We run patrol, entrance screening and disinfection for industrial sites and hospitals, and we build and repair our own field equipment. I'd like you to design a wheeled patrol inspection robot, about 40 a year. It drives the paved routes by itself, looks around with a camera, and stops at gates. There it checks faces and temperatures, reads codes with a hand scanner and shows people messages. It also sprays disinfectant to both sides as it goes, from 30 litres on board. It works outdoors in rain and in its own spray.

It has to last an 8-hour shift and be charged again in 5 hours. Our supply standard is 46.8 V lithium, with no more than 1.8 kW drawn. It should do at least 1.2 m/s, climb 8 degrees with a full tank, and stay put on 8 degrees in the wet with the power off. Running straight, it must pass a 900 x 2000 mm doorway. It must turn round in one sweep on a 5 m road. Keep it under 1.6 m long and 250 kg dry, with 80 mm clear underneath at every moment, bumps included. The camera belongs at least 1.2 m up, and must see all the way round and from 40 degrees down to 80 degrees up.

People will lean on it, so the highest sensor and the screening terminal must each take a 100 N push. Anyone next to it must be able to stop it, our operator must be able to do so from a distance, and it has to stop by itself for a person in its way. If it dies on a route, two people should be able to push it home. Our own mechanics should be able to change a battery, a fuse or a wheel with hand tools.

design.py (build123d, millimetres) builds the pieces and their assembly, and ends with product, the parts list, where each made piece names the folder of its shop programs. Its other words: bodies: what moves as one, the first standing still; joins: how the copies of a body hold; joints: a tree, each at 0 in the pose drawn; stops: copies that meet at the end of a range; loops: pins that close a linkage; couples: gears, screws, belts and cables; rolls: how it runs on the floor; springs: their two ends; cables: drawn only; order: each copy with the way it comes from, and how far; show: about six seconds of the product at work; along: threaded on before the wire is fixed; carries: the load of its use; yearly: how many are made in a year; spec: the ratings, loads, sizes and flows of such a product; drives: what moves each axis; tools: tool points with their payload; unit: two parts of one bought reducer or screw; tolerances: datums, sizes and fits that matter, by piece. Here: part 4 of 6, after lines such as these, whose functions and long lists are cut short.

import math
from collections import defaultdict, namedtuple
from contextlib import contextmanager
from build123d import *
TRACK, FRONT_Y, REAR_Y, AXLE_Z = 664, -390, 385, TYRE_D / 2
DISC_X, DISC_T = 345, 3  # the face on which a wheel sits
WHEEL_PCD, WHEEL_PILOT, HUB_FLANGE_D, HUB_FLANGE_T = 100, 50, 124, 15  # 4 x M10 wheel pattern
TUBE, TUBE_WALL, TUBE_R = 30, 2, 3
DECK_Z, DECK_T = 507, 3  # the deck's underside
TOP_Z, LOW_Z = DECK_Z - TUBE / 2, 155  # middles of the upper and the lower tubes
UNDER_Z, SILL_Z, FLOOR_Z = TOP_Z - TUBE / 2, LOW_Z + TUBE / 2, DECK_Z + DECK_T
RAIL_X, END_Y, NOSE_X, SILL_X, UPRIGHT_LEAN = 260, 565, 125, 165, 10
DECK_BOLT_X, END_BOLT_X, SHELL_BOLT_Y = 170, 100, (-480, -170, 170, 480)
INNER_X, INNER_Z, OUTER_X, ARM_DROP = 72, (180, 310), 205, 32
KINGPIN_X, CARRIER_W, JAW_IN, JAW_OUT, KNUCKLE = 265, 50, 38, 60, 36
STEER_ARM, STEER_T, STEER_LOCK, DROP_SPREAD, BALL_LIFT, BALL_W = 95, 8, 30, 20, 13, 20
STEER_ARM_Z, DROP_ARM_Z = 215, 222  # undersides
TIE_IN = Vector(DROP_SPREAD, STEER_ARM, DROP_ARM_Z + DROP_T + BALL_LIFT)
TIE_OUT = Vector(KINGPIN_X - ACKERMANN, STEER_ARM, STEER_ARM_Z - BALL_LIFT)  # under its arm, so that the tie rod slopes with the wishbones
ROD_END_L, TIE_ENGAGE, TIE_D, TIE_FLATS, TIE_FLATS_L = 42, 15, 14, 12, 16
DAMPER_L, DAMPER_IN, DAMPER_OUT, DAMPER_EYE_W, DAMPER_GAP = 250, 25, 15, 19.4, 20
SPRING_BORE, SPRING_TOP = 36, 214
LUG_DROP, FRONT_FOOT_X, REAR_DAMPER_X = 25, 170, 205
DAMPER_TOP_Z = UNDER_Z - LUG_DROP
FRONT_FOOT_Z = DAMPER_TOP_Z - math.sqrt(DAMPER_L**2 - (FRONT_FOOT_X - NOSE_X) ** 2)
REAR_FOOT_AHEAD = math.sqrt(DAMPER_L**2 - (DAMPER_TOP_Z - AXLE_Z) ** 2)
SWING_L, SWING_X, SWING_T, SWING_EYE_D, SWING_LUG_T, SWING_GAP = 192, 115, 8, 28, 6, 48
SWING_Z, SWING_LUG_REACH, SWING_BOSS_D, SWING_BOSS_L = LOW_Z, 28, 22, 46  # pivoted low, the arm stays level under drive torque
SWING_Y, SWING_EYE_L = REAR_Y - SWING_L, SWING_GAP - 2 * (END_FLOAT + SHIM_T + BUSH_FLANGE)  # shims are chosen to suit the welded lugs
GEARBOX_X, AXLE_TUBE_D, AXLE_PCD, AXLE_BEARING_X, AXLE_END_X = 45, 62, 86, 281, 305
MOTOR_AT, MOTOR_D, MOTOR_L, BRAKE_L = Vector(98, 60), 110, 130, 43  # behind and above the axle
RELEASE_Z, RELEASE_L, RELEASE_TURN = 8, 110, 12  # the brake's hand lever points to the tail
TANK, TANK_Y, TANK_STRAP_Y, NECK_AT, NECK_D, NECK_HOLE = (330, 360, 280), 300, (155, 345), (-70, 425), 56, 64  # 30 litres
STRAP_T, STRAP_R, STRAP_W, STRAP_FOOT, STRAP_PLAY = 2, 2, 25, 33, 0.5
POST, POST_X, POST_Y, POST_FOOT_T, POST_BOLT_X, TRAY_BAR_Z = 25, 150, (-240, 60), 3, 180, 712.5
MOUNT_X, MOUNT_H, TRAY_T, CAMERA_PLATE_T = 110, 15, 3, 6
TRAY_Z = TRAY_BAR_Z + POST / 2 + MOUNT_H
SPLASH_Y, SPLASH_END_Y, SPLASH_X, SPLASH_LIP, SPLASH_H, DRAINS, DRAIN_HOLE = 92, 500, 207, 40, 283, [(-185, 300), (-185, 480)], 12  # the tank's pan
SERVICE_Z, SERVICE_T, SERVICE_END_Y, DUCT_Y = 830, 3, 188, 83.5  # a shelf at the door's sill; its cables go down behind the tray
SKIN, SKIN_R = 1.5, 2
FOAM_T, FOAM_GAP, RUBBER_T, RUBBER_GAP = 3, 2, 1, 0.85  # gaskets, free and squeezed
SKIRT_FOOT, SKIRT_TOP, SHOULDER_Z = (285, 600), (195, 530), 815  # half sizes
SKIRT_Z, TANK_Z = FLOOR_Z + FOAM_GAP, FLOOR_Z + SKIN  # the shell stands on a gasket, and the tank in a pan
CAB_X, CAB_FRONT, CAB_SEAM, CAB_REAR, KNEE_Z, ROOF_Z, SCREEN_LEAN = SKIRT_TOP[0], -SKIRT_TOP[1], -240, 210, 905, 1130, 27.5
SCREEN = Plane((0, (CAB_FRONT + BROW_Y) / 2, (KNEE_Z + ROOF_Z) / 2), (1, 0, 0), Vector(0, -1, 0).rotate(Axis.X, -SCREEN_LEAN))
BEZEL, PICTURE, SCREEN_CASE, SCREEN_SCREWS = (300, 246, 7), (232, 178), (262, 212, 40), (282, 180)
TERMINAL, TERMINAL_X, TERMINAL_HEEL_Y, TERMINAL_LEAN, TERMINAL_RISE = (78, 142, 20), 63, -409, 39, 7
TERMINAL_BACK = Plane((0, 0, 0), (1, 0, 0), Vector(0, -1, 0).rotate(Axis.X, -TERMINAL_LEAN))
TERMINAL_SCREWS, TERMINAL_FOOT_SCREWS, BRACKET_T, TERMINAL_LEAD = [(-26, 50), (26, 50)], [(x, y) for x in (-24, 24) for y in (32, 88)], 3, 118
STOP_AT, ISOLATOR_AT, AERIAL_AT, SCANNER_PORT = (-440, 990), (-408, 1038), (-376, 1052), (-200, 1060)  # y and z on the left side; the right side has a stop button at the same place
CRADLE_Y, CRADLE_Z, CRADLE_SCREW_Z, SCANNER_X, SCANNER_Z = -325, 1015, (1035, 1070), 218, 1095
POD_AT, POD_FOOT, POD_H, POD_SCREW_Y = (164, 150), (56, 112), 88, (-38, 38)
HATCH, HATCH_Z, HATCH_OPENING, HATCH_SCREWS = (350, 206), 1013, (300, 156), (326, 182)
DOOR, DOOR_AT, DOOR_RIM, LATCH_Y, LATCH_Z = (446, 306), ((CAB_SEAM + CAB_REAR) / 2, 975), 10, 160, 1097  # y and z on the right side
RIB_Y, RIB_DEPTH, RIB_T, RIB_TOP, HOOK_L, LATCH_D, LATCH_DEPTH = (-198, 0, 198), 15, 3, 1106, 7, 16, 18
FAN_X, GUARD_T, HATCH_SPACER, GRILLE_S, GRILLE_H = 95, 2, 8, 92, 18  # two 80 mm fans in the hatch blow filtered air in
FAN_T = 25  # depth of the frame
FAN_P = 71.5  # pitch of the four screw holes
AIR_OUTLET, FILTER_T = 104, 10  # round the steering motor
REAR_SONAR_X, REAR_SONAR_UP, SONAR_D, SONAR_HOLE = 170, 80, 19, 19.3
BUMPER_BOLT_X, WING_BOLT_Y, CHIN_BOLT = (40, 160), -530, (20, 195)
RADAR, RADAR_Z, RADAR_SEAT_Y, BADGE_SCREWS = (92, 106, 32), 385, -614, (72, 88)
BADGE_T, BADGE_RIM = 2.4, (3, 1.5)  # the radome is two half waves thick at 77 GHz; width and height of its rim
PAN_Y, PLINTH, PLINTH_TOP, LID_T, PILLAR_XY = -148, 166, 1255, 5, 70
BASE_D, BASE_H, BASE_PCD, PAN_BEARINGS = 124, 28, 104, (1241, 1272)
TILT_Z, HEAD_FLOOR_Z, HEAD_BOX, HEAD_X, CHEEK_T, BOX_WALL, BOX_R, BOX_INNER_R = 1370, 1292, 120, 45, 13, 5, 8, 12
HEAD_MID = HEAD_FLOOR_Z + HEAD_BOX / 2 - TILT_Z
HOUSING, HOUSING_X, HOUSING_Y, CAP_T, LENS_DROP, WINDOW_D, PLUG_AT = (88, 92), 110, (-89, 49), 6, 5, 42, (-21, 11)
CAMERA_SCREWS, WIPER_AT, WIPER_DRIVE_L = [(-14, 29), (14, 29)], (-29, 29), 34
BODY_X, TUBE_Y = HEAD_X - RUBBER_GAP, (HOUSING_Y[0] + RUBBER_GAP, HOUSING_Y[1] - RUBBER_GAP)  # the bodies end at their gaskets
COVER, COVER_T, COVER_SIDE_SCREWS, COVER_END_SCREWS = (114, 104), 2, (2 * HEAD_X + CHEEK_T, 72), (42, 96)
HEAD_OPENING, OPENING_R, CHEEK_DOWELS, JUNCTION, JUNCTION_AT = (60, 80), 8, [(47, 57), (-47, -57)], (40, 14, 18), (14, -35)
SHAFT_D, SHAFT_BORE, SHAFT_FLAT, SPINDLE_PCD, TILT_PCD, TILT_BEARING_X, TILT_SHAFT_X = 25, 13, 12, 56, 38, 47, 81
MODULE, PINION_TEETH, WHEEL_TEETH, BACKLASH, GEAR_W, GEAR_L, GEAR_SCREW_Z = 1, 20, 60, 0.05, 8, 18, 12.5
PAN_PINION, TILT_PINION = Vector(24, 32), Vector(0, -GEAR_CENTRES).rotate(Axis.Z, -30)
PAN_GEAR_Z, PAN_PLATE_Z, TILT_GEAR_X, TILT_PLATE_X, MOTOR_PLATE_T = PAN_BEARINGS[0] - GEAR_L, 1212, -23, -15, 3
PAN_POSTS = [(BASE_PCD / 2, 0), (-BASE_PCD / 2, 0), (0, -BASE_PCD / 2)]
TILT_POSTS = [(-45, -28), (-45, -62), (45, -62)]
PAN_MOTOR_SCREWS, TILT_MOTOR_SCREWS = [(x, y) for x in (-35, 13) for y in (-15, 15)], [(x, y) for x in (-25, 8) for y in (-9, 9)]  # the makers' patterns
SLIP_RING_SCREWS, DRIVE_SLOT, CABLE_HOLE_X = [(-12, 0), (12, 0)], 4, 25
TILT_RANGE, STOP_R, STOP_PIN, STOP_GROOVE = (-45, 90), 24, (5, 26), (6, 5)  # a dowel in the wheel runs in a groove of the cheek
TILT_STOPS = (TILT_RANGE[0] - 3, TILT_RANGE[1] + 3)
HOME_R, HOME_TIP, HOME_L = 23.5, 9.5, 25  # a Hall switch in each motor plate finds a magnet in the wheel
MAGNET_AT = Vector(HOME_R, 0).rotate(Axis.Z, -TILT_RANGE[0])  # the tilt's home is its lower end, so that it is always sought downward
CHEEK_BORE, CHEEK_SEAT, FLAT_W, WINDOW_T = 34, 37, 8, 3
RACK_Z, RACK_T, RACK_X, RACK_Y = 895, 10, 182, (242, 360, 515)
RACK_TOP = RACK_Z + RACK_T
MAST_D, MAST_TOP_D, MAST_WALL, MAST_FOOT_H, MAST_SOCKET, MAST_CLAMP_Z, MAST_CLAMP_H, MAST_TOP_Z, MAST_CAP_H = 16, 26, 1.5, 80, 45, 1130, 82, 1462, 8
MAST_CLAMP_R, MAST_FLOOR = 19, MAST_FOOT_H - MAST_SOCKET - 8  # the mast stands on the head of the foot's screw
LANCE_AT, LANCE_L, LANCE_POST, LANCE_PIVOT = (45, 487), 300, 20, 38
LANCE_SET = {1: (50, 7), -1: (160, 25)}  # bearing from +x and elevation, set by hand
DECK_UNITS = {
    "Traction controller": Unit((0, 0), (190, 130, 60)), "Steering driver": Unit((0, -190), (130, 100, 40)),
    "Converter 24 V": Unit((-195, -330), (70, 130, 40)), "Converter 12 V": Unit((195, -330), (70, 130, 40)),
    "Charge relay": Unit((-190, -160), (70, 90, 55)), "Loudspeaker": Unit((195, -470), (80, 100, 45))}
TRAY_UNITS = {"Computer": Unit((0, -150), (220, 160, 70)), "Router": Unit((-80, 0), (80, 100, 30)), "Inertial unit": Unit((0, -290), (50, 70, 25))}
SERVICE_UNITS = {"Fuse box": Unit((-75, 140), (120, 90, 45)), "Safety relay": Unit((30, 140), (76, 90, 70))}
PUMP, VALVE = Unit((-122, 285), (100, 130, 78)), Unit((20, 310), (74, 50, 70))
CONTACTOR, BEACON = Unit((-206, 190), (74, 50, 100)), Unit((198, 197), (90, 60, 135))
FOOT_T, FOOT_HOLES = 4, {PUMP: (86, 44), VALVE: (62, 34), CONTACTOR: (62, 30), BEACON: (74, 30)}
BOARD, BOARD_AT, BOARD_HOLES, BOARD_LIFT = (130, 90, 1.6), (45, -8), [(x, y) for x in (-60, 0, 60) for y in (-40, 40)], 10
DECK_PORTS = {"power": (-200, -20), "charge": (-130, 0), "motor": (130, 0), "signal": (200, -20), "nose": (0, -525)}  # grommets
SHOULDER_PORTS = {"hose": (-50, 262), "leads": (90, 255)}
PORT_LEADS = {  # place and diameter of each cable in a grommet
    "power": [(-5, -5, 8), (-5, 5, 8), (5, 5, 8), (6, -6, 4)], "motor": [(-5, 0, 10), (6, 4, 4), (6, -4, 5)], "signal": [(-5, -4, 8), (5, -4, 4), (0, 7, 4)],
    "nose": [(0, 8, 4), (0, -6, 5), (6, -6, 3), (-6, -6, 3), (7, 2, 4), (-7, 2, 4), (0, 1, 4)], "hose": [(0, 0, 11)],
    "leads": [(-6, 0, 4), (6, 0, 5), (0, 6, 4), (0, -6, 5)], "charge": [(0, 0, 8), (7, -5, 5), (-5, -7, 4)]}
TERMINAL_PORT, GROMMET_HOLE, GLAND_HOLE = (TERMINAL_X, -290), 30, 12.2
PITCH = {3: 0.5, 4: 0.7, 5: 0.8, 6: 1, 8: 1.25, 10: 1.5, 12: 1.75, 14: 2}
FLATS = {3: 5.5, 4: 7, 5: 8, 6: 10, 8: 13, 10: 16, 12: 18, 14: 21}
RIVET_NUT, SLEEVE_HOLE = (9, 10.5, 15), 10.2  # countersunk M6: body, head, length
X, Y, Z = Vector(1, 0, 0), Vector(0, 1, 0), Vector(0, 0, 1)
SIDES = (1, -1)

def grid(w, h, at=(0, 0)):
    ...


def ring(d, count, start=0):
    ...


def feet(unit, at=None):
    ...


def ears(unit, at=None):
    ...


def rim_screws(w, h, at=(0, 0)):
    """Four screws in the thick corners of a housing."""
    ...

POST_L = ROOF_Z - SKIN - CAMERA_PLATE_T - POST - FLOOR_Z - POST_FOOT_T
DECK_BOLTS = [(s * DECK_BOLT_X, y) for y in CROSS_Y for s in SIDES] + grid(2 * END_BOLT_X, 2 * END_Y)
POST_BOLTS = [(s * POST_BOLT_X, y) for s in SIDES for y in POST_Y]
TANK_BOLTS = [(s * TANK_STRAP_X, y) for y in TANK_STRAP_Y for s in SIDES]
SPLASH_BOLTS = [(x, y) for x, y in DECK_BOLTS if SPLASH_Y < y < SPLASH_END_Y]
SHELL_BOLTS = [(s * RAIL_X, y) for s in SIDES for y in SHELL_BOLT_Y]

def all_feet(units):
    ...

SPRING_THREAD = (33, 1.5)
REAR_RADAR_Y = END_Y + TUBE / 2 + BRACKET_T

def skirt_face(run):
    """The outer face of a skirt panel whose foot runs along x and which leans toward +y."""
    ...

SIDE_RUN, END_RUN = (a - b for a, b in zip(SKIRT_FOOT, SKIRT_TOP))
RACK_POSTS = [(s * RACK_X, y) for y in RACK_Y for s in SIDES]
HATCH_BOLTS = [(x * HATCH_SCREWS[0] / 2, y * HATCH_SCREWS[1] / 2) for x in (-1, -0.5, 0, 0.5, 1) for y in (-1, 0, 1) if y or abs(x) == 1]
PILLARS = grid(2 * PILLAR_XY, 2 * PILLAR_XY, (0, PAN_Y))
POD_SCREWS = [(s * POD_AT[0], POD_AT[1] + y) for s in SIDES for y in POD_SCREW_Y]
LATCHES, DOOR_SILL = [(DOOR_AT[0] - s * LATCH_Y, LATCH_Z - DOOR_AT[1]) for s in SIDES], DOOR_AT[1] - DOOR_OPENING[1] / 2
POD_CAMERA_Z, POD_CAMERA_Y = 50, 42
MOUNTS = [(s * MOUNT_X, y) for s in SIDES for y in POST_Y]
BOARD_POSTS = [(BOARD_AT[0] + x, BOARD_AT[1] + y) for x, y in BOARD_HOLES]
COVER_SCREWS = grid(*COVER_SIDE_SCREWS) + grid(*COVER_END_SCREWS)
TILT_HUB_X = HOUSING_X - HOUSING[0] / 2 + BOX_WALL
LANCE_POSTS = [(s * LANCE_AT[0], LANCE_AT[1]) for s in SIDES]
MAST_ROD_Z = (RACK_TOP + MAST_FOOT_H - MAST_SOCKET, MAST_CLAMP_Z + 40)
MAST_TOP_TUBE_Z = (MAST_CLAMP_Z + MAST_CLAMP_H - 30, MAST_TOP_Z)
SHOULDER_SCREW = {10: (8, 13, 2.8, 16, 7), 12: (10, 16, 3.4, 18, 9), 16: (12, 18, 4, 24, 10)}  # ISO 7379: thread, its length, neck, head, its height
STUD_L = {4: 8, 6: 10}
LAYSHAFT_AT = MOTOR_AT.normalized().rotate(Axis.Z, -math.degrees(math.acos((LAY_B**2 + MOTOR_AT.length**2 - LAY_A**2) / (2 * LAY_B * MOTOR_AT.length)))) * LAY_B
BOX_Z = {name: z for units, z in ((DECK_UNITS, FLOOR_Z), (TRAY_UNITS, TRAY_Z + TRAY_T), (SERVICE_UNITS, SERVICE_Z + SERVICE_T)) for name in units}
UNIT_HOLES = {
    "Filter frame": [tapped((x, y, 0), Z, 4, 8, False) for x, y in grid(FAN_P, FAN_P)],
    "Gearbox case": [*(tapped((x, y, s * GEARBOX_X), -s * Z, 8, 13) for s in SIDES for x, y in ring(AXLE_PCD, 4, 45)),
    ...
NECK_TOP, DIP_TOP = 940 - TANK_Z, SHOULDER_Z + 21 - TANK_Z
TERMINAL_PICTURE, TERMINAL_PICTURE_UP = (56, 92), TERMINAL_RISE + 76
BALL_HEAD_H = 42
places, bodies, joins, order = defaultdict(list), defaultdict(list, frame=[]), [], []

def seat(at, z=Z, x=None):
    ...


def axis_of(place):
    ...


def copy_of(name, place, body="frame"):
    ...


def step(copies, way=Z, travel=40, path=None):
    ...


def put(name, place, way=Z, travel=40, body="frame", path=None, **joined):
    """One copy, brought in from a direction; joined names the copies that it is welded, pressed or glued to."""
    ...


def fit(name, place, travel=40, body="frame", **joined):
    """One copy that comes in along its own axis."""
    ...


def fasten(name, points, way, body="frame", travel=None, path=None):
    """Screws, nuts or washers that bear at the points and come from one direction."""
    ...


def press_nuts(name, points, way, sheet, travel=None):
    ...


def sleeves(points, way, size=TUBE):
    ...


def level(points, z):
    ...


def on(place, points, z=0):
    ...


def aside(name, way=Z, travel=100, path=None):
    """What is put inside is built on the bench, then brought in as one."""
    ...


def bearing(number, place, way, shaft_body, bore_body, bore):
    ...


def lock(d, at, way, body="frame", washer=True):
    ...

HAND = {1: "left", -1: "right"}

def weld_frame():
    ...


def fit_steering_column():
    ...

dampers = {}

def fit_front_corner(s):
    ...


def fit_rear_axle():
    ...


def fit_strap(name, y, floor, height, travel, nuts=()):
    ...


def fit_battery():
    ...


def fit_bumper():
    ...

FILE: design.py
def fit_rear_radar():
    """It uses the bolt holes that the rear end member shares with the front one."""
    radar = seat((0, REAR_RADAR_Y, RADAR_Z), Y, -X)
    bolts = [Vector(s * BUMPER_BOLT_X[0], END_Y + TUBE / 2, TOP_Z) for s in SIDES]
    sleeves(bolts, Y)
    with aside("rear radar", Y, 60):
        put("Radar bracket", radar * Pos(0, 0, -BRACKET_T))
        fit("Radar", radar, 50)
        fit("Badge plate", radar * Pos(0, 0, RADAR[2]))
        fasten("Button screw M4x45", on(radar, grid(*BADGE_SCREWS), RADAR[2] + BADGE_T), Y)
        fasten("Lock nut M4", on(radar, grid(*BADGE_SCREWS), -BRACKET_T), -Y)
    fasten("Button screw M6x50", [p + Y * BRACKET_T for p in bolts], Y)
    for p in bolts:
        lock(6, p - Y * TUBE, -Y, washer=False)

def screw_on(units, plate, underside):
    """Units on a plate with clinch nuts, screwed from above."""
    press_nuts("Clinch nut M5", level(all_feet(units), underside), -Z, plate, 10)
    for name, unit in units.items():
        put(name, Pos(*unit.at, BOX_Z[name]))
        fasten("Button screw M5x10", level(feet(unit), BOX_Z[name] + FOOT_T), Z)


def bolt_down(unit, name):
    """A unit on the shoulder, whose foot is screwed to clinch nuts."""
    put(name, Pos(*unit.at, SHOULDER_Z))
    fasten("Button screw M4x10", level(ears(unit), SHOULDER_Z + FOOT_T), Z)


def hang_on(unit, deck, *names):
    """A unit under the deck, on flush studs."""
    studs = step([copy_of("Clinch stud M4x16", seat(at, -Z)) for at in level(ears(unit), FLOOR_Z)], Z, 20)
    joins.extend([stud, deck, "press"] for stud in studs)
    parts = step([copy_of(name, seat((*unit.at, DECK_Z), -Z, X)) for name in names], -Z)
    fasten("Lock nut M4", level(ears(unit), DECK_Z - FOOT_T), -Z)
    return parts[0]


def fit_deck():
    with aside("deck", Z, 160):
        deck = put("Deck", Pos(0, 0, DECK_Z))
        press_nuts("Clinch nut M6", level(POST_BOLTS + TANK_BOLTS, DECK_Z), -Z, deck)
        contactor = hang_on(CONTACTOR, deck, "Contactor")
        put("Contactor boot", places["Contactor"][0], -Y, clamp=contactor)
        hang_on(BEACON, deck, "Beacon base", "Beacon lens")
        screw_on(DECK_UNITS, deck, DECK_Z)
        for name, at in DECK_PORTS.items():
            put(f"{name.title()} grommet", Pos(*at, FLOOR_Z), snap=deck)
        put("Air filter", Pos(0, FRONT_Y, DECK_Z - FILTER_T), -Z, glue=deck)
        put("Deck gasket", Pos(0, 0, FLOOR_Z), glue=deck)
    fasten("Button screw M6x20", level([p for p in DECK_BOLTS if p not in SPLASH_BOLTS], FLOOR_Z), Z)
    sleeves(level(SHELL_BOLTS, SKIRT_Z), Z, SKIRT_Z - UNDER_Z)  # they stand proud of the deck and set the gasket's squeeze
    pan = put("Splash wall", Pos(0, SPLASH_Y, FLOOR_Z))
    fasten("Button screw M6x20", level(SPLASH_BOLTS, TANK_Z), Z)
    for at in level(DRAINS, TANK_Z):
        put("Drain grommet", Pos(at), snap=pan)
    put("Tank", Pos(0, TANK_Y, TANK_Z), Z, 300)
    for y in TANK_STRAP_Y:
        fit_strap("Tank strap", y, TANK_Z, TANK[2], 450)
    fasten("Button screw M6x12", level(TANK_BOLTS, TANK_Z + STRAP_T), Z)


def fit_inner_frame():
    post_z, tray_top = FLOOR_Z + POST_FOOT_T, TRAY_Z + TRAY_T
    with aside("inner frame", Z, 300):
        posts, tops = defaultdict(list), []
        for s in SIDES:
            for y in POST_Y:
                foot = put("Post foot", Pos(s * POST_X, y, FLOOR_Z) * Rot(0, 0, 90 - 90 * s), -Z)
                posts[y].append(put("Frame post", Pos(s * POST_X, y, post_z), weld=foot))
            tops.append(put("Frame top bar", Pos(s * POST_X, sum(POST_Y) / 2, post_z + POST_L + POST / 2), weld=[posts[y][-1] for y in POST_Y]))
        for y, z in ((POST_Y[0], TRAY_BAR_Z), (POST_Y[1], TRAY_BAR_Z), (POST_Y[1], post_z + POST_L - 30)):
            put("Frame bar", Pos(0, y, z), Y, weld=posts[y])
        put("Camera plate", Pos(0, PAN_Y, ROOF_Z - SKIN - CAMERA_PLATE_T), weld=tops)
        screw_on(SERVICE_UNITS, put("Service shelf", Pos(0, 0, SERVICE_Z), Y, weld=posts[POST_Y[1]]), SERVICE_Z)
        sleeves(level(MOUNTS, TRAY_Z - MOUNT_H), Z, POST)
        step([copy_of("Rubber mount", Pos(at)) for at in level(MOUNTS, TRAY_Z - MOUNT_H)])
        fasten("Button screw M6x30", level(MOUNTS, TRAY_BAR_Z - POST / 2), -Z)
        with aside("electronics tray", path=[Z * 12, -Y * 380]):
            screw_on(TRAY_UNITS, put("Electronics tray", Pos(0, 0, TRAY_Z)), TRAY_Z)
            step([copy_of("Board standoff", Pos(at)) for at in level(BOARD_POSTS, tray_top)])
            fasten("Button screw M3x8", level(BOARD_POSTS, TRAY_Z), -Z)
            put("Interface board", Pos(*BOARD_AT, tray_top + BOARD_LIFT))
            fasten("Button screw M3x6", level(BOARD_POSTS, tray_top + BOARD_LIFT + BOARD[2]), Z)
        fasten("Button screw M6x8", level(MOUNTS, tray_top), Z)
    fasten("Button screw M6x12", level(POST_BOLTS, post_z), Z)


def fit_stop(place):
    out = axis_of(place)
    step([copy_of("Stop body", place), copy_of("Stop head", place)], out, 20)
    put("Stop nut", place * Pos(0, 0, 2 - SKIN), -out, 15)
    put("Stop contacts", place, -out, 10)


def fit_gland(place):
    fit("Cable gland", place)
    put("Gland nut", place, -axis_of(place), 20)


def fit_fan(name, hatch, x):
    """It draws through a louvred filter and keeps the shell under slight pressure; a guard covers its inner side."""
    fan = hatch * Pos(x, 0, -FAN_T)
    step([copy_of(f"Filter {part}", hatch * Pos(x, 0, SKIN)) for part in ("frame", "mat", "grille")], Y)
    step([copy_of("Fan frame", fan * Rot(0, 0, 180)), copy_of("Fan rotor", fan, name)], -Y)
    put("Fan guard", fan * Pos(0, 0, -GUARD_T), -Y)
    fasten("Button screw M4x35", on(fan, grid(FAN_P, FAN_P), -GUARD_T), -Y)


def fit_side_door(wall):
    x = -CAB_X - FOAM_GAP
    door = seat((x, *DOOR_AT), -X, -Y)
    latches = [door * Pos(*at, SKIN) for at in LATCHES]
    fit("Door gasket", door * Pos(0, 0, -FOAM_GAP), glue=wall)
    with aside("side door", path=[Z * (HOOK_L + 1), -X * 80]):
        leaf = put("Side door", door)
        for y in RIB_Y:
            put("Door rib", seat((x, DOOR_AT[0] + y, DOOR_SILL), -Y, X), X, weld=leaf)
        put("Door bar", Pos(x, 0, RIB_TOP), X, weld=leaf)
        for latch in latches:
            step([copy_of("Latch body", latch), copy_of("Latch handle", latch)], -X)
            put("Latch nut", latch, X, 30)
    for latch in latches:  # the latches are drawn shut, and the door with them
        put("Latch tongue", latch, path=[X * 20, -Z * 60, X * 20, -Z * 700])


def pod_aerial(s):
    """On the inside of a pod's front wall, outside the steel shell."""
    foot, top = Vector(0, 3.5 - POD_FOOT[1] / 2, 0), Vector(0, -24, POD_H - 3)
    return seat(Vector(s * POD_AT[0], POD_AT[1], ROOF_Z) + foot + (top - foot) * 0.56, (top - foot).cross(X), X)


def fit_shell():
    with aside("shell", Z, 650):
        sides = []
        for s in SIDES:
            with aside(f"{HAND[s]} skirt", s * X):
                sides.append(put("Skirt side", Pos(s * SKIRT_FOOT[0], 0, SKIRT_Z) * Rot(0, 0, 90 * s)))
                press_nuts("Clinch nut M6", [(s * RAIL_X, y, SKIRT_Z + SKIN) for y in SHELL_BOLT_Y], Z, sides[-1])
        rear = Pos(0, SKIRT_FOOT[1], SKIRT_Z) * Rot(0, 0, 180)
        ends = [put("Skirt front", Pos(0, -SKIRT_FOOT[1], SKIRT_Z), -Y, weld=sides), put("Skirt rear", rear, Y, weld=sides)]
        with aside("shoulder"):
            shoulder = put("Shoulder plate", Pos(0, 0, SHOULDER_Z - SKIN), weld=sides + ends)
            press_nuts("Clinch nut M4", level(ears(PUMP) + ears(VALVE), SHOULDER_Z - SKIN), -Z, shoulder)
        with aside("cab roof"):
            roof = put("Cab roof", Pos())
            press_nuts("Clinch nut M4", [(x, CAB_REAR - SKIN, HATCH_Z + z) for x, z in HATCH_BOLTS], -Y, roof)
        console = put("Console", Pos(), -Y, weld=[shoulder, roof])
        joins.append([roof, shoulder, "weld"])
        walls = {}
        for s in SIDES:
            place = seat((CAB_X - SKIN if s > 0 else -CAB_X, 0, 0), X, Y)
            front = put(f"Console {HAND[s]}", place, s * X, weld=[shoulder, console])
            walls[s] = put(f"Cab {HAND[s]}", place, s * X, weld=[shoulder, roof, front])
        half = put("Plinth half", Pos(0, PAN_Y, ROOF_Z), weld=roof)
        put("Plinth half", Pos(0, PAN_Y, ROOF_Z) * Rot(0, 0, 180), weld=[roof, half])
        fit_side_door(walls[-1])

        for s in SIDES:
            fit("Sonar", rear * Location(skirt_face(END_RUN)) * Pos(s * REAR_SONAR_X, REAR_SONAR_UP), glue=ends[1])
            put("Lead grommet", Pos(s * POD_AT[0], POD_AT[1], ROOF_Z), snap=roof)
            with aside(f"{HAND[s]} pod"):
                pod = put("Roof pod", Pos(s * POD_AT[0], POD_AT[1], ROOF_Z))
                press_nuts("Insert M4", [(s * POD_AT[0], POD_AT[1] + y, ROOF_Z) for y in POD_SCREW_Y], -Z, pod)
                fit("Rear camera", seat((s * POD_AT[0], POD_AT[1] + POD_CAMERA_Y, ROOF_Z + POD_CAMERA_Z), Y), glue=pod)
                put("Flat aerial", pod_aerial(s), path=[Y * 25, -Z * 90], glue=pod)
        socket_place = rear * Location(skirt_face(END_RUN)) * Pos(0, REAR_SONAR_UP)
        fit("Charge socket", socket_place)
        put("Charge nut", socket_place * Pos(0, 0, 2 - SKIN), -axis_of(socket_place), 30)
        fasten("Button screw M4x8", level(POD_SCREWS, ROOF_Z - SKIN), -Z)
        for name, at in SHOULDER_PORTS.items():
            put(f"{name.title()} grommet", Pos(*at, SHOULDER_Z), snap=shoulder)
        put("Neck grommet", Pos(*NECK_AT, SHOULDER_Z), snap=shoulder)
        fit_gland(Pos(*TERMINAL_PORT, ROOF_Z))
        fit_gland(seat((CAB_X - SKIN, *SCANNER_PORT), -X))
        heel = Pos(TERMINAL_X, TERMINAL_HEEL_Y, ROOF_Z)
        back, foot_screws = heel * Location(TERMINAL_BACK), on(heel, TERMINAL_FOOT_SCREWS)
        with aside("face terminal"):
            bracket = put("Terminal bracket", heel)
            press_nuts("Clinch nut M4", [p + Z * BRACKET_T for p in foot_screws], Z, bracket, 4)
            joins.append([*step([copy_of("Face terminal", back), copy_of("Terminal glass", back * Pos(0, TERMINAL_PICTURE_UP, TERMINAL[2] - 1))],
                                axis_of(back)), "glue"])
            fasten("Button screw M4x8", on(back, TERMINAL_SCREWS, -BRACKET_T), -axis_of(back))
        fasten("Button screw M4x8", [p - Z * SKIN for p in foot_screws], -Z)
        with aside("cradle", X):
            cradle = put("Scanner cradle", Pos(CAB_X, CRADLE_Y, CRADLE_Z))
            press_nuts("Insert M4", [(CAB_X, CRADLE_Y, z) for z in CRADLE_SCREW_Z], -X, cradle)
        fasten("Button screw M4x8", [(CAB_X - SKIN, CRADLE_Y, z) for z in CRADLE_SCREW_Z], -X)
        fit("Aerial", seat((CAB_X, *AERIAL_AT), X, Y), 20)
        fasten("Thin nut M6", [(CAB_X - SKIN, *AERIAL_AT)], -X)
        for s in SIDES:
            fit_stop(seat((s * CAB_X, *STOP_AT), s * X, Y))
        isolator = seat((CAB_X, *ISOLATOR_AT), X, Y)
        switch = put("Isolator switch", isolator, path=[-X * 90, -Z * 900])
        fit("Isolator nut", isolator)
        fit("Isolator knob", isolator, press=switch)
        screen = Location(SCREEN)
        joins.append([*step([copy_of("Display", screen), copy_of("Display glass", screen * Pos(0, 0, BEZEL[2] - 2))], SCREEN.z_dir, 60), "glue"])
        fasten("Button screw M4x6", on(screen, grid(*SCREEN_SCREWS), -SKIN), -SCREEN.z_dir)
        hatch = seat((0, CAB_REAR + FOAM_GAP, HATCH_Z), Y, X)
        put("Hatch gasket", seat((0, CAB_REAR, HATCH_Z), Y, X), Y, glue=roof)
        fasten("Hatch spacer", on(hatch, HATCH_BOLTS, -FOAM_GAP), Y)
        with aside("hatch", Y, 70):
            put("Hatch", hatch)
            for s in SIDES:
                fit_fan(f"{HAND[s]} fan", hatch, s * FAN_X)
            fit_stop(hatch * Pos(0, 0, SKIN))
        fasten("Button screw M4x8", on(hatch, HATCH_BOLTS, SKIN), Y)

        bolt_down(PUMP, "Pump")
        bolt_down(VALVE, "Valve")
        step([copy_of("Rack post", Pos(at)) for at in level(RACK_POSTS, SHOULDER_Z)])
        fasten("Button screw M8x16", level(RACK_POSTS, SHOULDER_Z - SKIN), -Z)
        with aside("rack", Z, 40):
            put("Rack plate", Pos(0, 0, RACK_Z))
            for s, at in zip(SIDES, level(LANCE_POSTS, RACK_TOP)):
                put("Lance post", Pos(at) * Rot(0, 0, LANCE_SET[s][0]))
            fasten("Button screw M8x25", level(LANCE_POSTS, RACK_Z), -Z)
        fasten("Button screw M8x25", level(RACK_POSTS[:4], RACK_TOP), Z)
    fasten("Cap screw M6x45", level(SHELL_BOLTS, UNDER_Z), -Z)
    put("Tank cap", Pos(*NECK_AT, TANK_Z + NECK_TOP))
    put("Scanner", Pos(SCANNER_X - 1, CRADLE_Y + 1, SCANNER_Z), Z, 100, rests=cradle)


def lance_place(s):
    return Pos(s * LANCE_AT[0], LANCE_AT[1], RACK_TOP + LANCE_PIVOT) * Rot(0, 0, LANCE_SET[s][0]) * Pos(0, -LANCE_POST / 2, 0) * Rot(0, -LANCE_SET[s][1], 0)


def fit_masts_and_lances():
    for s in SIDES:
        lance = Plane(lance_place(s))
        put("Lance", lance_place(s), Z, 60)
        fasten("Cap screw M6x20", [lance.origin - lance.y_dir * 6], -lance.y_dir)
    for s in SIDES:
        at = lambda z: Pos(s * RACK_X, RACK_Y[2], z) * Rot(0, 0, 90 + 90 * s)
        clamp = lambda z, r: put("Thumb screw", at(z) * seat((r + 12, 0, 0), X), -s * X, 20)
        put("Mast foot", at(RACK_TOP))
        put("Cap screw M8x50", at(RACK_TOP + MAST_FLOOR), Z, 110)
        put("Mast rod", at(MAST_ROD_Z[0]), Z, 60)
        clamp(RACK_TOP + MAST_FOOT_H - 20, MAST_D / 2)
        if s < 0:
            put("Radio stop", at(1005), Z, 180)
            put("Set screw M4x12", at(1025) * seat((20, 0, 0), X), X, 20)
        put("Mast clamp", at(MAST_CLAMP_Z), Z, 60)
        clamp(MAST_CLAMP_Z + 20, MAST_D / 2)
        tube = put("Mast top tube", at(MAST_TOP_TUBE_Z[0]))
        clamp(MAST_CLAMP_Z + MAST_CLAMP_H - 15, MAST_TOP_D / 2)
        put("Mast cap", at(MAST_TOP_Z), glue=tube)
        top = Pos(s * RACK_X, RACK_Y[2], MAST_TOP_Z + MAST_CAP_H)
        if s > 0:
            step([copy_of("Flag pole", top), copy_of("Flag", top)], Z, 120)
        else:
            put("Ball head", top)
            put("Laser scanner", top * Pos(0, 0, BALL_HEAD_H))


def mesh_angle(towards):
    """How far a pinion that lies towards a point is turned, so that a gap meets the wheel's tooth."""
    line = math.degrees(math.atan2(towards.Y, towards.X))
    return line + 180 + 180 / PINION_TEETH + line % (360 / WHEEL_TEETH) * WHEEL_TEETH / PINION_TEETH


def fit_gear_motor(name, face, towards, screws, screw, flat, body):
    """The motor behind its plate, with the pinion on its shaft and the home sensor beside it."""
    out, shaft_body = axis_of(face), f"{name.lower()} pinion"
    shaft = face * Rot(0, 0, mesh_angle(towards))
    step([copy_of(f"{name} motor", face, body), copy_of(f"{name} motor shaft", shaft, shaft_body)], -out)
    fasten(screw, on(face, screws, MOTOR_PLATE_T), out, body)
    gear = shaft * Pos(0, 0, MOTOR_PLATE_T + 7.5)
    put(f"{name} pinion", gear, out, 20, shaft_body)
    fit("Set screw M3x5", gear * seat((flat + 5, 0, -3.5), X), 10, shaft_body)
    home = face * Pos(X * HOME_R - towards)
    fit("Home sensor", home * Pos(0, 0, HOME_TIP), body=body)
    for z, way in ((MOTOR_PLATE_T, out), (0, -out)):
        fasten("Thin nut M5", on(home, [(0, 0)], z), way, body)


def fit_gear_wheel(place, way, travel, body, stop_pin=False):
    """The stop pin is pressed in on the bench, where the wheel lies on an anvil."""
    with aside(f"{body} wheel", way, travel):
        wheel = put("Gear wheel", place, body=body)
        if stop_pin:
            put("Dowel 5x26", place * Pos(-STOP_R, 0), way, 40, body, press=wheel)
        put("Magnet", place * Pos(MAGNET_AT), way, 10, body, glue=wheel)
    fit("Set screw M4x6", place * seat((SHAFT_FLAT + 6, 0, GEAR_SCREW_Z), X), 20, body)


TILT_AXIS = Vector(0, PAN_Y, TILT_Z)


def fit_head():
    pan = lambda z: Pos(0, PAN_Y, z)
    across = lambda s, x: seat(TILT_AXIS + X * s * x, X * s, Y * s)
    lid_z = PLINTH_TOP - LID_T
    step([copy_of("Standoff M6x120", Pos(at)) for at in level(PILLARS, ROOF_Z)], Z, 140)
    with aside("pan unit", Z, 100):
        base = put("Pan base", pan(PLINTH_TOP))
        bearing(6805, pan(PAN_BEARINGS[0]), -Z, "pan", "frame", base)
        put("Pan spacer", pan(PAN_BEARINGS[0] + 7), body="pan")
        bearing(6805, pan(PAN_BEARINGS[1]), Z, "pan", "frame", base)
        put("Head seal", pan(PAN_BEARINGS[1] + 7), press=base)
        lid = put("Plinth lid", pan(lid_z), -Z)
        put("Plinth gasket", pan(lid_z - FOAM_T), -Z, glue=lid)
        fasten("Cap screw M5x12", on(pan(lid_z), [(0, BASE_PCD / 2)]), -Z)
        with aside("head", Z, 80):
            box = put("Head body", pan(TILT_Z + HEAD_MID), body="pan")
            put("Head junction", pan(HEAD_FLOOR_Z + BOX_WALL) * Pos(*JUNCTION_AT), X, 80, "pan", glue=box)
            put("Pan spindle", pan(HEAD_FLOOR_Z), -Z, body="pan")
            fasten("Sunk screw M4x12", on(pan(HEAD_FLOOR_Z), ring(SPINDLE_PCD, 4, 45), -6), -Z, "pan")
            for s in SIDES[::-1]:
                for at in CHEEK_DOWELS:
                    fit("Dowel 3x10", across(s, BODY_X - 5) * Pos(0, HEAD_MID) * Pos(*at), 20, "pan", press=box)
                fit("Head gasket", across(s, BODY_X) * Pos(0, HEAD_MID), body="pan")
                with aside(f"{HAND[s]} cheek", s * X, 140):
                    cheek = put("Head cheek", across(s, HEAD_X), body="pan")
                    bearing(6805, across(s, TILT_BEARING_X), s * X, "tilt", "pan", cheek)
                    fit("Head seal", across(s, TILT_BEARING_X + 7), body="pan", press=cheek)
                    if s < 0:
                        shaft = put("Tilt shaft", across(-1, 0), X, 60, "tilt")
                        fit_gear_wheel(across(-1, -TILT_GEAR_X), X, 140, "tilt", stop_pin=True)
                        fit("Cable bush", seat(TILT_AXIS + Vector(CABLE_HOLE_X, 0, -SHAFT_D / 2), -Z), 10, "tilt", glue=shaft)
                        step([copy_of("Standoff M4x30", seat(at, X), "pan") for at in on(across(1, -HEAD_X), TILT_POSTS)], X)
                        with aside("tilt drive", X, 120):
                            put("Tilt motor plate", across(1, TILT_PLATE_X), body="pan")
                            towards = Vector(-TILT_PINION.X, TILT_PINION.Y)
                            fit_gear_motor("Tilt", across(-1, -TILT_PLATE_X - MOTOR_PLATE_T) * Pos(towards), towards, TILT_MOTOR_SCREWS, "Button screw M3x8",
                                           2.5, "pan")
                        fasten("Button screw M4x10", on(across(1, TILT_PLATE_X + MOTOR_PLATE_T), TILT_POSTS), X, "pan")
                fasten("Sunk screw M3x20", on(across(s, HEAD_X + CHEEK_T), rim_screws(HEAD_BOX, HEAD_BOX, (0, HEAD_MID))), s * X, "pan")
            for s, kind in zip(SIDES, ("Day", "Thermal")):
                middle, hub = TILT_AXIS + X * s * HOUSING_X, seat(TILT_AXIS + X * s * TILT_HUB_X, X * s, Y)
                with aside(f"{HAND[s]} housing", s * X, 50):
                    put(f"{HAND[s].title()} housing", Pos(middle), body="tilt")
                    put("Tilt hub", hub, body="tilt", path=[X * s * 25, Y * 90])
                    fasten("Button screw M4x12", on(hub, ring(TILT_PCD, 3), -BOX_WALL), -s * X, "tilt")
                    fasten("Purge plug", [middle + Vector(s * HOUSING[0] / 2, *PLUG_AT)], s * X, "tilt")
                fit("Set screw M4x12", hub * seat((-SHAFT_FLAT - 12, 0, 5), -X), 90, "tilt")
                front, back = (seat(middle + Y * y, Y * way, -X * way) for y, way in zip(HOUSING_Y, (-1, 1)))
                for end in (front, back):
                    fit("Housing gasket", end * Pos(0, 0, -RUBBER_GAP), body="tilt")
                with aside(f"{kind.lower()} camera", -Y, 100):
                    cap = put(f"{kind} camera front", front, body="tilt")
                    fit(f"{kind} window", front * Pos(0, -LENS_DROP, CAP_T - WINDOW_T), body="tilt", glue=cap)
                    if s > 0:
                        wiper = front * Pos(WIPER_AT)
                        _, wiper_spindle = step([copy_of("Wiper drive", wiper, "tilt"), copy_of("Wiper spindle", wiper, "wiper")], Y)
                        fit("Wiper", wiper * Pos(0, 0, CAP_T), body="wiper", press=wiper_spindle)
                    put(f"{kind} camera", front, Y, body="tilt")
                    fasten("Sunk screw M3x12", on(front, CAMERA_SCREWS, CAP_T), -Y, "tilt")
                fasten("Sunk screw M3x12", on(front, rim_screws(*HOUSING), CAP_T), -Y, "tilt")
                fit("Housing back", back, body="tilt")
                fasten("Sunk screw M3x12", on(back, rim_screws(*HOUSING), CAP_T), Y, "tilt")
        fit_gear_wheel(pan(PAN_GEAR_Z), -Z, 30, "pan")
        step([copy_of("Motor spacer", seat(at, -Z)) for at in on(pan(lid_z), PAN_POSTS)], -Z)
        with aside("pan drive", -Z, 50):
            put("Pan motor plate", pan(PAN_PLATE_Z))
            fit_gear_motor("Pan", pan(PAN_PLATE_Z) * Pos(PAN_PINION), PAN_PINION, PAN_MOTOR_SCREWS, "Button screw M4x8", 3, "frame")
            step([copy_of("Slip ring", pan(PAN_PLATE_Z)), copy_of("Slip ring rotor", pan(PAN_PLATE_Z), "pan")], -Z, 60)
            fasten("Button screw M3x8", on(pan(PAN_PLATE_Z), SLIP_RING_SCREWS, MOTOR_PLATE_T), Z)
        fasten("Cap screw M5x50", on(pan(PAN_PLATE_Z), PAN_POSTS), -Z)
        for s in SIDES:  # the leads of the slip ring and the cameras are plugged into the junction first
            face = seat(TILT_AXIS + Vector(0, s * HEAD_BOX / 2, HEAD_MID), s * Y, X)
            fit("Cover gasket", face, body="pan")
            fit("Head cover", face * Pos(0, 0, RUBBER_GAP), body="pan")
            fasten("Button screw M3x8", on(face, COVER_SCREWS, RUBBER_GAP + COVER_T), s * Y, "pan")
    fasten("Sunk screw M6x16", level(PILLARS, PLINTH_TOP), Z)


def fit_wheels():
    for end, y in (("front", FRONT_Y), ("rear", REAR_Y)):
        for s in SIDES:
            body, place = f"{end} {HAND[s]} wheel", seat((s * TRACK / 2, y, AXLE_Z), s * X, Y)
            step([copy_of("Rim", place, body), copy_of("Tyre", place, body)], s * X, 120)
            fasten("Hex bolt M10x20", on(place, ring(WHEEL_PCD, 4, 45), DISC_X + DISC_T - TRACK / 2), s * X, body)


weld_frame()
fit_steering_column()
for side_of_robot in SIDES:
    fit_front_corner(side_of_robot)
fit_rear_axle()
fit_bumper()
fit_rear_radar()
fit_deck()
fit_battery()
fit_inner_frame()
fit_shell()
fit_head()
fit_masts_and_lances()
fit_wheels()


def copies(name, piece):
    return [place * piece for place in places[name]]


# ---------------------------------------------------------------- The product
def threads(holes):
    return [{"male": False, "d": h.d, "pitch": PITCH[h.d], "from": h.at, "to": h.at + h.way * h.depth} for h in holes if h.tap]


def thread(d, z0, z1, male=True, pitch=None):
    return {"male": male, "d": d, "pitch": pitch or PITCH[d], "from": (0, 0, z0), "to": (0, 0, z1)}


BLACK, BLUE, WHITE, ZINC = "black paint", "#6fa8dc paint", "white paint", "zinc steel"
S235, S355, C45, DC01, AL_BAR, AL_SHEET, AL_TUBE = "mild steel S235", "structural steel S355", "steel C45", "steel DC01", "aluminium 6061-T6", "aluminium 5052-H32", "aluminium 6063-T6"
MADE = {
    (S235, BLACK): ["Left rail", "Right rail", "End member", "Cross member", "Nose rail", "Sill", "Sill tie", "Spine", "Upright", "Front bulkhead",
                    "Rear bulkhead", "Steering shelf", "Damper lug", "Swing lug", "Swing boss", "Deck", "Battery tray",
                    "Battery strap", "Tank strap", "Wishbone sleeve", "Wishbone eye", "Wishbone tube", "Frame post", "Frame bar", "Frame top bar", "Post foot",
                    "Camera plate", "Service shelf", "Radar bracket"],
    (S355, BLACK): ["Knuckle", "Stub axle", "Steering arm", "Swing eye", "Axle tube", "Axle flange", "Trailing plate", "Axle lug", "Terminal bracket"],
    (S355, ZINC): ["Drop arm"],
    (C45, ZINC): ["Tie rod", "Ball spacer", "Mast rod"],
    (C45, "blackened steel"): ["Half shaft", "Hub spacer", "Column spacer", "Rear hub", "Pan pinion", "Tilt pinion"],
    ("alloy steel 42CrMo4", "blackened steel"): ["Steering shaft"],  # from hardened and tempered bar
    ("stainless steel 303", "stainless steel"): ["Pan spindle", "Tilt shaft", "Wishbone pin"],
    ("brass C360", "brass"): ["Gear wheel"],
    ("spring steel", ZINC): ["Front spring", "Rear spring"],
    (AL_BAR, BLACK): ["Carrier", "Front hub", "Column housing", "Spring collar", "Mast foot", "Mast clamp", "Lance post", "Rack plate"],
    (AL_BAR, "aluminium"): ["Rack post", "Mast cap", "Tilt hub", "Pan spacer"],
    (AL_BAR, WHITE): ["Pan base", "Head body", "Head cheek", "Left housing", "Right housing", "Housing back", "Day camera front", "Thermal camera front"],
    (AL_TUBE, BLUE): ["Mast top tube"],
    (AL_SHEET, "aluminium"): ["Electronics tray", "Pan motor plate", "Tilt motor plate"],
    (AL_SHEET, BLUE): ["Plinth lid"],
    (AL_SHEET, WHITE): ["Head cover"],
    (DC01, BLUE): ["Skirt side", "Skirt front", "Skirt rear", "Shoulder plate", "Console", "Cab roof", "Console left", "Console right", "Cab left", "Cab right",
                   "Plinth half", "Hatch", "Side door", "Door rib", "Door bar"],
    ("stainless steel 304", "stainless steel"): ["Splash wall"],
    ("rubber EPDM", "black rubber"): ["Head gasket", "Housing gasket", "Cover gasket"],
    # Self-adhesive EPDM sponge; the filter is open-cell polyurethane
    ("foam", "black rubber"): ["Deck gasket", "Hatch gasket", "Door gasket", "Plinth gasket", "Strap pad", "Air filter"],
    ("PA12", "black plastic"): ["Bumper nose", "Left wing", "Right wing", "Badge plate"],
    ("PA12", "dark grey plastic"): ["Scanner cradle"],
    ("PA12", BLUE): ["Roof pod"],
    ("FR4", "green"): ["Interface board"],
}
pieces = {name: {"folder": name.lower().replace(" ", "_"), "material": material, "finish": finish} for (material, finish), names in MADE.items()
          for name in names}
pieces["Spring collar"]["threads"] = [thread(SPRING_THREAD[0], -12, 3, False, SPRING_THREAD[1])]


def buy(what, *parts):
    """One bought unit; each part is its name, material, finish, grams and threads."""
    for name, material, finish, grams, *own in parts:
        pieces[name] = {"bought": what, "material": material, "finish": finish, "grams": grams, "threads": own + threads(UNIT_HOLES.get(name, []))}


STANDARD = {"Cap screw": "ISO4762", "Button screw": "ISO7380", "Sunk screw": "ISO10642", "Hex bolt": "ISO4017", "Set screw": "ISO4026", "Lock nut": "ISO10511",
            "Thin nut": "ISO4035", "Washer": "ISO7089", "Clinch nut": "CLINCH", "Clinch stud": "STUD", "Dowel": "ISO2338"}
for name in places:
    kind, _, size = name.rpartition(" ")
    numbers = [int(n) for n in size.lstrip("M").split("x") if n.isdigit()]
    if kind in STANDARD:
        pieces[name] = {"bought": f"{STANDARD[kind]} {size}", **({"finish": WHITE} if name.startswith("Sunk screw M3") else {})}
    elif kind == "Insert":
        pieces[name] = {"bought": f"INSERT {size}x{numbers[0] + 4}"}
    elif kind in ("Inner ring", "Outer ring"):
        pieces[name] = {"bought": f"BEARING {size}"}
    elif kind == "Shoulder screw":
        (d, length), (m, long, neck) = numbers, SHOULDER_SCREW[numbers[0]][:3]
        buy(f"shoulder screw {d} x {length}, M{m}, ISO 7379, 12.9", (name, "alloy steel 12.9", ZINC, round(0.0062 * d * d * (length + 28)),
                thread(m, -neck, -long)))
    elif kind == "Standoff":
        d, length = numbers
        buy(f"hexagon standoff M{d} x {length}, male and female", (name, "steel", ZINC, round(0.0062 * FLATS[d] ** 2 * length), thread(d, 0, -STUD_L[d]),
                thread(d, length, length - min(2.5 * d, length - 3), False)))
    elif kind == "Crush sleeve":
        buy(f"steel spacer 6.4 x 10 x {size}", (name, "steel", ZINC, round(0.36 * numbers[0])))
    elif kind == "Key":
        buy(f"parallel key DIN 6885 A {numbers[0]} x {numbers[0]} x {numbers[1]}", (name, "steel C45", "steel", round(0.0075 * numbers[0] ** 2 * numbers[1])))
pieces["Purge plug"], pieces["Magnet"] = {"bought": "ISO7380 M5x5", "finish": "blackened steel"}, {"bought": "MAGNET 4x3"}
buy("shim ring 16 x 22 x 0.5, steel, DIN 988", ("Shim ring", "steel", "steel", 0.7))
buy("aluminium round spacer M5 x 35, plain, outside 10", ("Motor spacer", "aluminium", "aluminium", 5))
buy("blind rivet nut M6, countersunk head, sheet 1.5-4, steel", ("Rivet nut M6", "steel", ZINC, 3.5, thread(6, -7, -RIVET_NUT[2], False)))
buy("nylon spacer 4.3 x 8 x 2", ("Hatch spacer", "pa6", "white plastic", 0.1))
buy("thick washer DIN 6340 15 x 36 x 5, hardened", ("Thick washer", "steel", ZINC, 33))
buy("nylon cable bush 10 x 8", ("Cable bush", "pa6", "white plastic", 0.3))
buy("thumb screw M6 x 12 with plastic knob and nylon locking patch", ("Thumb screw", "steel", "black plastic", 6, thread(6, 0, -12)))
buy("hexagon standoff M3 x 10, female", ("Board standoff", "brass", "brass", 2, thread(3, 0, BOARD_LIFT, False)))
buy("flanged plain bush 12 x 14 x 15, flange 20, plastic", ("Bush 12", "filled pa6 with solid lubricant", "dark grey plastic", 1.1))
buy("flanged plain bush 16 x 18 x 17, flange 24, plastic", ("Bush 16", "filled pa6 with solid lubricant", "dark grey plastic", 1.6))
buy("shaft seal 32 x 52 x 7, NBR", ("Axle seal", "rubber NBR", "black rubber", 14))
buy("shaft seal 30 x 37 x 4, NBR", ("Head seal", "rubber NBR", "black rubber", 3))
buy("internal circlip DIN 472 52 x 2", ("Circlip", "spring steel", "blackened steel", 9))
pieces["Circlip"]["flexible"] = True
for name, leads in PORT_LEADS.items():
    buy(f"membrane grommet for a 30 mm hole, {DECK_T if name in DECK_PORTS else SKIN} mm panel, pierced {', '.join(str(d) for *_, d in leads)} mm",
        (f"{name.title()} grommet", "rubber EPDM", "black rubber", 5))
buy("nylon gland M12 x 1.5, closed on a 5 mm cable, with locknut for a 1.5 mm panel", ("Cable gland", "pa6", "black plastic", 4, thread(12, 0, -7, pitch=1.5)),
    ("Gland nut", "pa6", "black plastic", 1, thread(12, -SKIN, -SKIN - 5, False, 1.5)))
buy("quarter-turn cam latch M16 with L handle, sealed", ("Latch body", "zinc alloy", "dark grey paint", 18, thread(LATCH_D, 0, -12, pitch=1)),
    ("Latch nut", "steel", ZINC, 4, thread(LATCH_D, -SKIN, -SKIN - 4, False, 1)),
    ("Latch handle", "zinc alloy", "dark grey paint", 35, thread(6, -12, -LATCH_DEPTH)),
    ("Latch tongue", "steel", ZINC, 22, thread(6, -12, -LATCH_DEPTH, False)))
buy("rubber grommet with a narrow lip for a 12 mm hole, 12 x 8, 1.5 mm panel", ("Lead grommet", "rubber EPDM", "black rubber", 1))
buy("rubber drain grommet with a spout, for a 12 mm hole, bore 8, 1.5 mm panel", ("Drain grommet", "rubber EPDM", "black rubber", 1))
buy("rubber grommet for a 64 mm hole, bore 56, 1.5 mm panel", ("Neck grommet", "rubber EPDM", "black rubber", 8))
buy("anti-vibration mount 20 x 15, M6 female both ends", ("Rubber mount", "rubber NR", "black rubber", 14, thread(6, 0, 6, False),
                                                          thread(6, MOUNT_H, MOUNT_H - 6, False)))
buy("steel wheel 10 x 3.00, 4 x M10 on 100, with knobby tubeless tyre 420 x 105, 150 kg", ("Rim", "steel", BLACK, 2900),
    ("Tyre", "rubber NR", "#35302b rubber", 3300))
buy("oil damper 250 mm, stroke 40 mm, 10 mm eyes, threaded body",
    ("Damper tube", "steel", BLACK, 480, thread(SPRING_THREAD[0], 32, 85, pitch=SPRING_THREAD[1])), ("Damper rod", "steel", "chrome", 260))
for name, hand in (("Rod end", "right"), ("Left-hand rod end", "left")):
    buy(f"high-misalignment rod end M8, male, {hand}-hand, bore 8, 25 degrees, 10 kN", (name, "steel", ZINC, 30, thread(8, -ROD_END_L, -17)),
        (f"{name} ball", "bearing steel", "chrome", 22))

buy("thin nut M8, left-hand, ISO 4035", ("Left-hand nut", "steel", ZINC, 3, thread(8, 0, 4, False)))
buy("servo gear motor 48 V 200 W, 0.64 N m, planetary gearbox 100:1 with keyed hollow output", ("Steering gearbox", "steel", "aluminium", 1900),
    ("Steering output", "steel", "steel", 600), ("Steering motor", "aluminium", BLACK, 1000))
buy("magnetic encoder ring 36, bore 20, absolute 18 bit", ("Encoder ring", "stainless steel", "steel", 50))
buy("magnetic encoder reader, absolute 18 bit, 12 V", ("Encoder reader", "aluminium", "black plastic", 15))
buy("axle gearbox 45:1 with differential and splined side gears, 350 N m", ("Gearbox case", "aluminium", BLACK, 3400), ("Differential", "steel", "steel", 2600),
    ("Side gear", "steel", "steel", 220), ("Layshaft", "steel", "steel", 1100), ("Input pinion", "steel", "steel", 90))
buy("brushless motor 48 V 1200 W, 3000 rpm, 3.8 N m, with Hall sensors, 24 V spring brake 8 N m with latching hand release and its switch, and 1024-line encoder",
    ("Motor stator", "aluminium", BLACK, 3900), ("Motor rotor", "steel", "steel", 1700),
    ("Brake", "steel", ZINC, 1400), ("Brake disc", "steel", "steel", 150), ("Motor encoder", "aluminium", "black plastic", 90),
    ("Motor encoder ring", "steel", "steel", 50), ("Brake lever", "steel", ZINC, 110))
buy("lithium battery pack 46.8 V 80 Ah, 40 A, with 80 A fuse, protection, thermistors, charge port and RS485 monitor", ("Battery", "steel", BLACK, 20000))
for name, what, grams in (("Traction controller", "brushless motor controller 48 V, 30 A, 60 A peak, CAN", 1300),
                          ("Steering driver", "servo driver 48 V, 6 A, 18 A peak, CAN", 450), ("Converter 24 V", "DC converter 48 to 24 V, 240 W", 550),
                          ("Converter 12 V", "DC converter 48 to 12 V, 240 W", 550),
                          ("Fuse box", "fuse box 58 V with 60 A main fuse, six blade fuses and return bar", 380),
                          ("Charge relay", "charge relay 60 V 30 A with fuse, 12 V pilot coil and two auxiliary contacts", 220),
                          ("Safety relay", "two-channel safety relay 24 V, three 8 A contacts, with precharge timer", 350),
                          ("Loudspeaker", "active loudspeaker 12 V 10 W", 400), ("Computer", "fanless vehicle computer 12 V 60 W", 2600),
                          ("Router", "4G and Wi-Fi router 12 V 8 W", 350), ("Inertial unit", "inertial unit 12 V, CAN", 90)):
    buy(what, (name, "aluminium", "dark grey paint", grams))
buy("sealed contactor 100 A, 24 V coil, with precharge resistor", ("Contactor", "pa6", "grey plastic", 430))
buy("rubber terminal boot 48 mm", ("Contactor boot", "rubber EPDM", "black rubber", 18))
buy("LED beacon 24 V 3 W, amber", ("Beacon base", "abs", "black plastic", 110, thread(56, 54, 64, pitch=2)),
    ("Beacon lens", "pc", "#ff9a2e plastic", 50, thread(56, 54, 64, False, 2)))
buy("baffled polyethylene tank 30 l with dip tube, level switch and vented cap",
    ("Tank", "hdpe", "white plastic", 2500, thread(NECK_D, NECK_TOP, NECK_TOP - 18, pitch=4)), ("Tank cap", "hdpe", "light grey plastic", 45,
            thread(NECK_D, 0, -18, False, 4)))
for end in ("from", "to"):
    pieces["Tank"]["threads"][0][end] = Vector(pieces["Tank"]["threads"][0][end]) + Vector(NECK_AT) - Y * TANK_Y
buy("diaphragm pump 24 V 60 W, 5 l/min, 6 bar, with bypass and push-in ports", ("Pump", "pp", "black plastic", 1300))
buy("solenoid valve 24 V 6 W, normally closed, two outlets, push-in ports", ("Valve", "pp", "light grey plastic", 260))
buy("spray lance 300 mm with anti-drip nozzle and mounting lug, push-in inlet", ("Lance", "stainless steel 316", "dark grey paint", 260))
buy("12-inch panel monitor 12 V 15 W with sealed bezel", ("Display", "aluminium", "black paint", 2300), ("Display glass", "glass", "#8f9bc0 plastic", 110))
buy("face recognition terminal 12 V 6 W", ("Face terminal", "aluminium", "dark grey paint", 330), ("Terminal glass", "glass", "#b9c2ee plastic", 13))
buy("hand-held code scanner, USB 5 V", ("Scanner", "abs", "black plastic", 160))
buy("emergency stop button 22 mm, 30 mm head, twist release, 2 NC", ("Stop body", "pa6", "red plastic", 14, thread(22, -13, -0.5, pitch=1.5)),
    ("Stop head", "pa6", "red plastic", 9),
    ("Stop nut", "pa6", "grey plastic", 4, thread(22, -8, -2, False, 1.5)), ("Stop contacts", "pa6", "grey plastic", 28))
buy("battery isolator switch 22 mm, 60 V 63 A", ("Isolator switch", "pa6", "grey plastic", 90, thread(22, 0, 10, pitch=1.5)),
    ("Isolator nut", "pa6", "red plastic", 4, thread(22, 0, 10, False, 1.5)), ("Isolator knob", "pa6", "red plastic", 9))
buy("sealed charging socket 22 mm, 60 V 25 A, with pilot pins and cap", ("Charge socket", "pa6", "black plastic", 30, thread(22, -13, -0.5, pitch=1.5)),
    ("Charge nut", "pa6", "grey plastic", 4, thread(22, -8, -2, False, 1.5)))
buy("stub aerial 2.4 GHz with bulkhead thread", ("Aerial", "abs", "white plastic", 10, thread(6, 0, -8)))
buy("self-adhesive aerial 60 x 24, 4G and Wi-Fi, 0.7 to 2.7 GHz", ("Flat aerial", "abs", "black plastic", 6))
buy("ultrasonic sensor 19 mm, 12 V", ("Sonar", "abs", "black plastic", 15))
buy("reversing camera 19 mm, 12 V", ("Rear camera", "abs", "black plastic", 25))
buy("77 GHz radar 12 V, CAN, with two volt-free contacts for its protective field", ("Radar", "pbt", "black plastic", 320))
buy("LED work lamp 24 V 8 W", ("Headlamp", "aluminium", "dark grey paint", 90))
buy("axial fan 80 x 80 x 25, 12 V, 64 m3/h", ("Fan frame", "pbt, glass-filled", "black plastic", 43.5),
    ("Fan rotor", "pbt, glass-filled, on a steel ring magnet", "dark grey plastic", 30))
buy("louvred fan filter 80 mm with clip-on cover and washable mat", ("Filter frame", "abs", "black plastic", 10), ("Filter mat", "foam", "grey plastic", 2),
    ("Filter grille", "abs", "black plastic", 25))
buy("plastic finger guard 80 mm", ("Fan guard", "abs", "black plastic", 8))
buy("Hall switch M5 x 25, 12 V", ("Home sensor", "stainless steel", "stainless steel", 4, thread(5, 0, -HOME_L)))
buy("worm gear motor 24 V 30 rpm, 1.8 N m, 58 x 40, shaft 8 mm, with Hall encoder", ("Pan motor", "zinc alloy", "zinc alloy", 390),
    ("Pan motor shaft", "steel", "steel", 19))
buy("worm gear motor 24 V 10 rpm, 1 N m, 46 x 32, shaft 6 mm, with Hall encoder", ("Tilt motor", "zinc alloy", "zinc alloy", 150),
    ("Tilt motor shaft", "steel", "steel", 9))
buy("capsule slip ring 16 mm, 18 ways of 2 A, for Ethernet", ("Slip ring", "pc", "black plastic", 14), ("Slip ring rotor", "pc", "black plastic", 6))
buy("plug junction, 18 ways of 2 A, in keyed four-way sockets", ("Head junction", "pa6", "white plastic", 12))
buy("zoom block camera 12 V 5 W with wiper output", ("Day camera", "aluminium", "black paint", 300))
buy("wiper gear motor 12 V 1 W, 0.05 N m, with sealed spindle and arm", ("Wiper drive", "stainless steel", "stainless steel", 14, thread(6, 0, CAP_T)),
    ("Wiper spindle", "stainless steel", "stainless steel", 2), ("Wiper", "stainless steel", "dark grey paint", 8))
buy("thermal camera core 384 x 288, 12 V 3 W", ("Thermal camera", "aluminium", "black paint", 200))
buy("glass window 42 x 3", ("Day window", "glass", "clear", 10))
buy("germanium window 42 x 3", ("Thermal window", "glass", "#4a4a4e plastic", 22))
buy("radio stop receiver 24 V, for a 16 mm mast", ("Radio stop", "abs", "#6fa8dc plastic", 120))
buy("ball head with M6 studs", ("Ball head", "aluminium", "aluminium", 70, thread(6, 0, -10), thread(6, BALL_HEAD_H, BALL_HEAD_H + 8)))
buy("laser scanner 360 degrees, 10 Hz, 12 V 8 W", ("Laser scanner", "aluminium", "black paint", 520, thread(6, 0, 10, False)))
buy("hand flag on a 6 mm pole with M6 stud", ("Flag pole", "aluminium", "white paint", 20, thread(6, 0, -10)), ("Flag", "fabric", "#d0202a plastic", 10))


def turn_for(length_at, length):
    """The angle, within 20 degrees of rest, at which a damper has that length."""
    low, high = -20, 20
    while high - low > 1e-4:
        low, high = ((low + high) / 2, high) if length_at((low + high) / 2) > length else (low, (low + high) / 2)
    return round(low, 2)


def front_damper_length(angle):
    arm = Vector(OUTER_X - INNER_X, -ARM_DROP)
    return (Vector(FRONT_FOOT_X - NOSE_X, FRONT_FOOT_Z - DAMPER_TOP_Z) + arm.rotate(Axis.Z, angle) - arm).length


def rear_damper_length(angle):
    return (Vector(SWING_L - REAR_FOOT_AHEAD, AXLE_Z - SWING_Z).rotate(Axis.Z, angle) - Vector(SWING_L, DAMPER_TOP_Z - SWING_Z)).length


FRONT_TRAVEL, REAR_TRAVEL = ([turn_for(f, DAMPER_L + DAMPER_OUT), turn_for(f, DAMPER_L - DAMPER_IN)] for f in (front_damper_length, rear_damper_length))
LEVEL = {"left lower arm": 0, "right lower arm": 0, "swing arm": 0}
joints, loops, stops, springs = [], [], [], []


def joint(name, base, at, axis, kind="hinge", moves=None, **more):
    joints.append({"name": name, "type": kind, "on": base, "moves": moves or name, "at": Vector(at), "axis": axis, **more})


def damper_joints(name, carried_by, arms, travel):
    d = dampers[name]
    joint(f"{name} rod", "frame", d["top"], d["pin"])
    joint(f"{name} tube", f"{name} rod", d["foot"], d["up"], "slide", range=[-DAMPER_OUT, DAMPER_IN])
    loops.append({"between": [f"{name} tube", carried_by], "at": d["foot"], "axis": d["pin"]})
    springs.append({"copy": d["spring"], "from": [f"{name} tube", d["foot"] + d["up"] * d["collar"]],
                    "to": [f"{name} rod", d["foot"] + d["up"] * SPRING_TOP]})
    stops.extend({"joint": arm, "at": end, "between": [d["rod"], d["tube"]]} for arm in arms for end in travel)


joint("steering", "frame", (0, FRONT_Y, DROP_ARM_Z), Z, range=[-STEER_LOCK, STEER_LOCK])
joint("swing arm", "frame", (0, SWING_Y, SWING_Z), X, range=REAR_TRAVEL, holds_by="load")
for s, hand in HAND.items():
    flip = lambda p: Vector(s * p.X, FRONT_Y + p.Y, p.Z)
    joint(f"{hand} lower arm", "frame", (s * INNER_X, FRONT_Y, INNER_Z[0]), -s * Y, range=FRONT_TRAVEL, holds_by="load")
    joint(f"{hand} upper arm", "frame", (s * INNER_X, FRONT_Y, INNER_Z[1]), -s * Y, range=FRONT_TRAVEL, holds_by="load")
    joint(f"{hand} carrier", f"{hand} lower arm", (s * OUTER_X, FRONT_Y, INNER_Z[0] - ARM_DROP), -s * Y)
    loops.append({"between": [f"{hand} upper arm", f"{hand} carrier"], "at": (s * OUTER_X, FRONT_Y, INNER_Z[1] - ARM_DROP), "axis": Y})
    joint(f"{hand} knuckle", f"{hand} carrier", (s * KINGPIN_X, FRONT_Y, AXLE_Z), Z)
    joint(f"{hand} tie rod", "steering", flip(TIE_IN), (flip(TIE_OUT) - flip(TIE_IN)).normalized(), "ball",
          range={"tilt": [-40, 40], "lean": [-40, 40], "turn": [-3, 3]})
    loops.append({"between": [f"{hand} tie rod", f"{hand} knuckle"], "at": flip(TIE_OUT), "type": "ball"})
    joint(f"front {hand} wheel", f"{hand} knuckle", (s * TRACK / 2, FRONT_Y, AXLE_Z), X)
    joint(f"{hand} fan", "frame", (s * FAN_X, CAB_REAR, HATCH_Z), Y)
    joint(f"rear {hand} wheel", "swing arm", (s * TRACK / 2, REAR_Y, AXLE_Z), X)
    damper_joints(f"front {hand} damper", f"{hand} carrier", [f"{hand} lower arm", f"{hand} upper arm"], FRONT_TRAVEL)
    damper_joints(f"rear {hand} damper", "swing arm", ["swing arm"] if s > 0 else [], REAR_TRAVEL)
for name, at in (("differential", Vector()), ("layshaft", LAYSHAFT_AT), ("motor rotor", MOTOR_AT)):
    joint(name, "swing arm", (0, REAR_Y + at.X, AXLE_Z + at.Y), X)
joint("brake lever", "swing arm", (GEARBOX_X + MOTOR_L + RELEASE_Z, REAR_Y + MOTOR_AT.X, AXLE_Z + MOTOR_AT.Y), -Z, range=[0, RELEASE_TURN],
      holds_by=["Brake-1", "Brake lever-1"])
joint("pan", "frame", (0, PAN_Y, PLINTH_TOP), Z)
joint("pan pinion", "frame", PAN_PINION + Vector(0, PAN_Y, PAN_GEAR_Z), Z)
joint("tilt", "pan", TILT_AXIS, -X, range=TILT_STOPS)  # the controller keeps to TILT_RANGE
stops.extend({"joint": "tilt", "at": end, "between": ["Dowel 5x26-1", "Head cheek-1"]} for end in TILT_STOPS)
joint("tilt pinion", "pan", TILT_AXIS + Vector(TILT_GEAR_X, TILT_PINION.X, TILT_PINION.Y), -X)
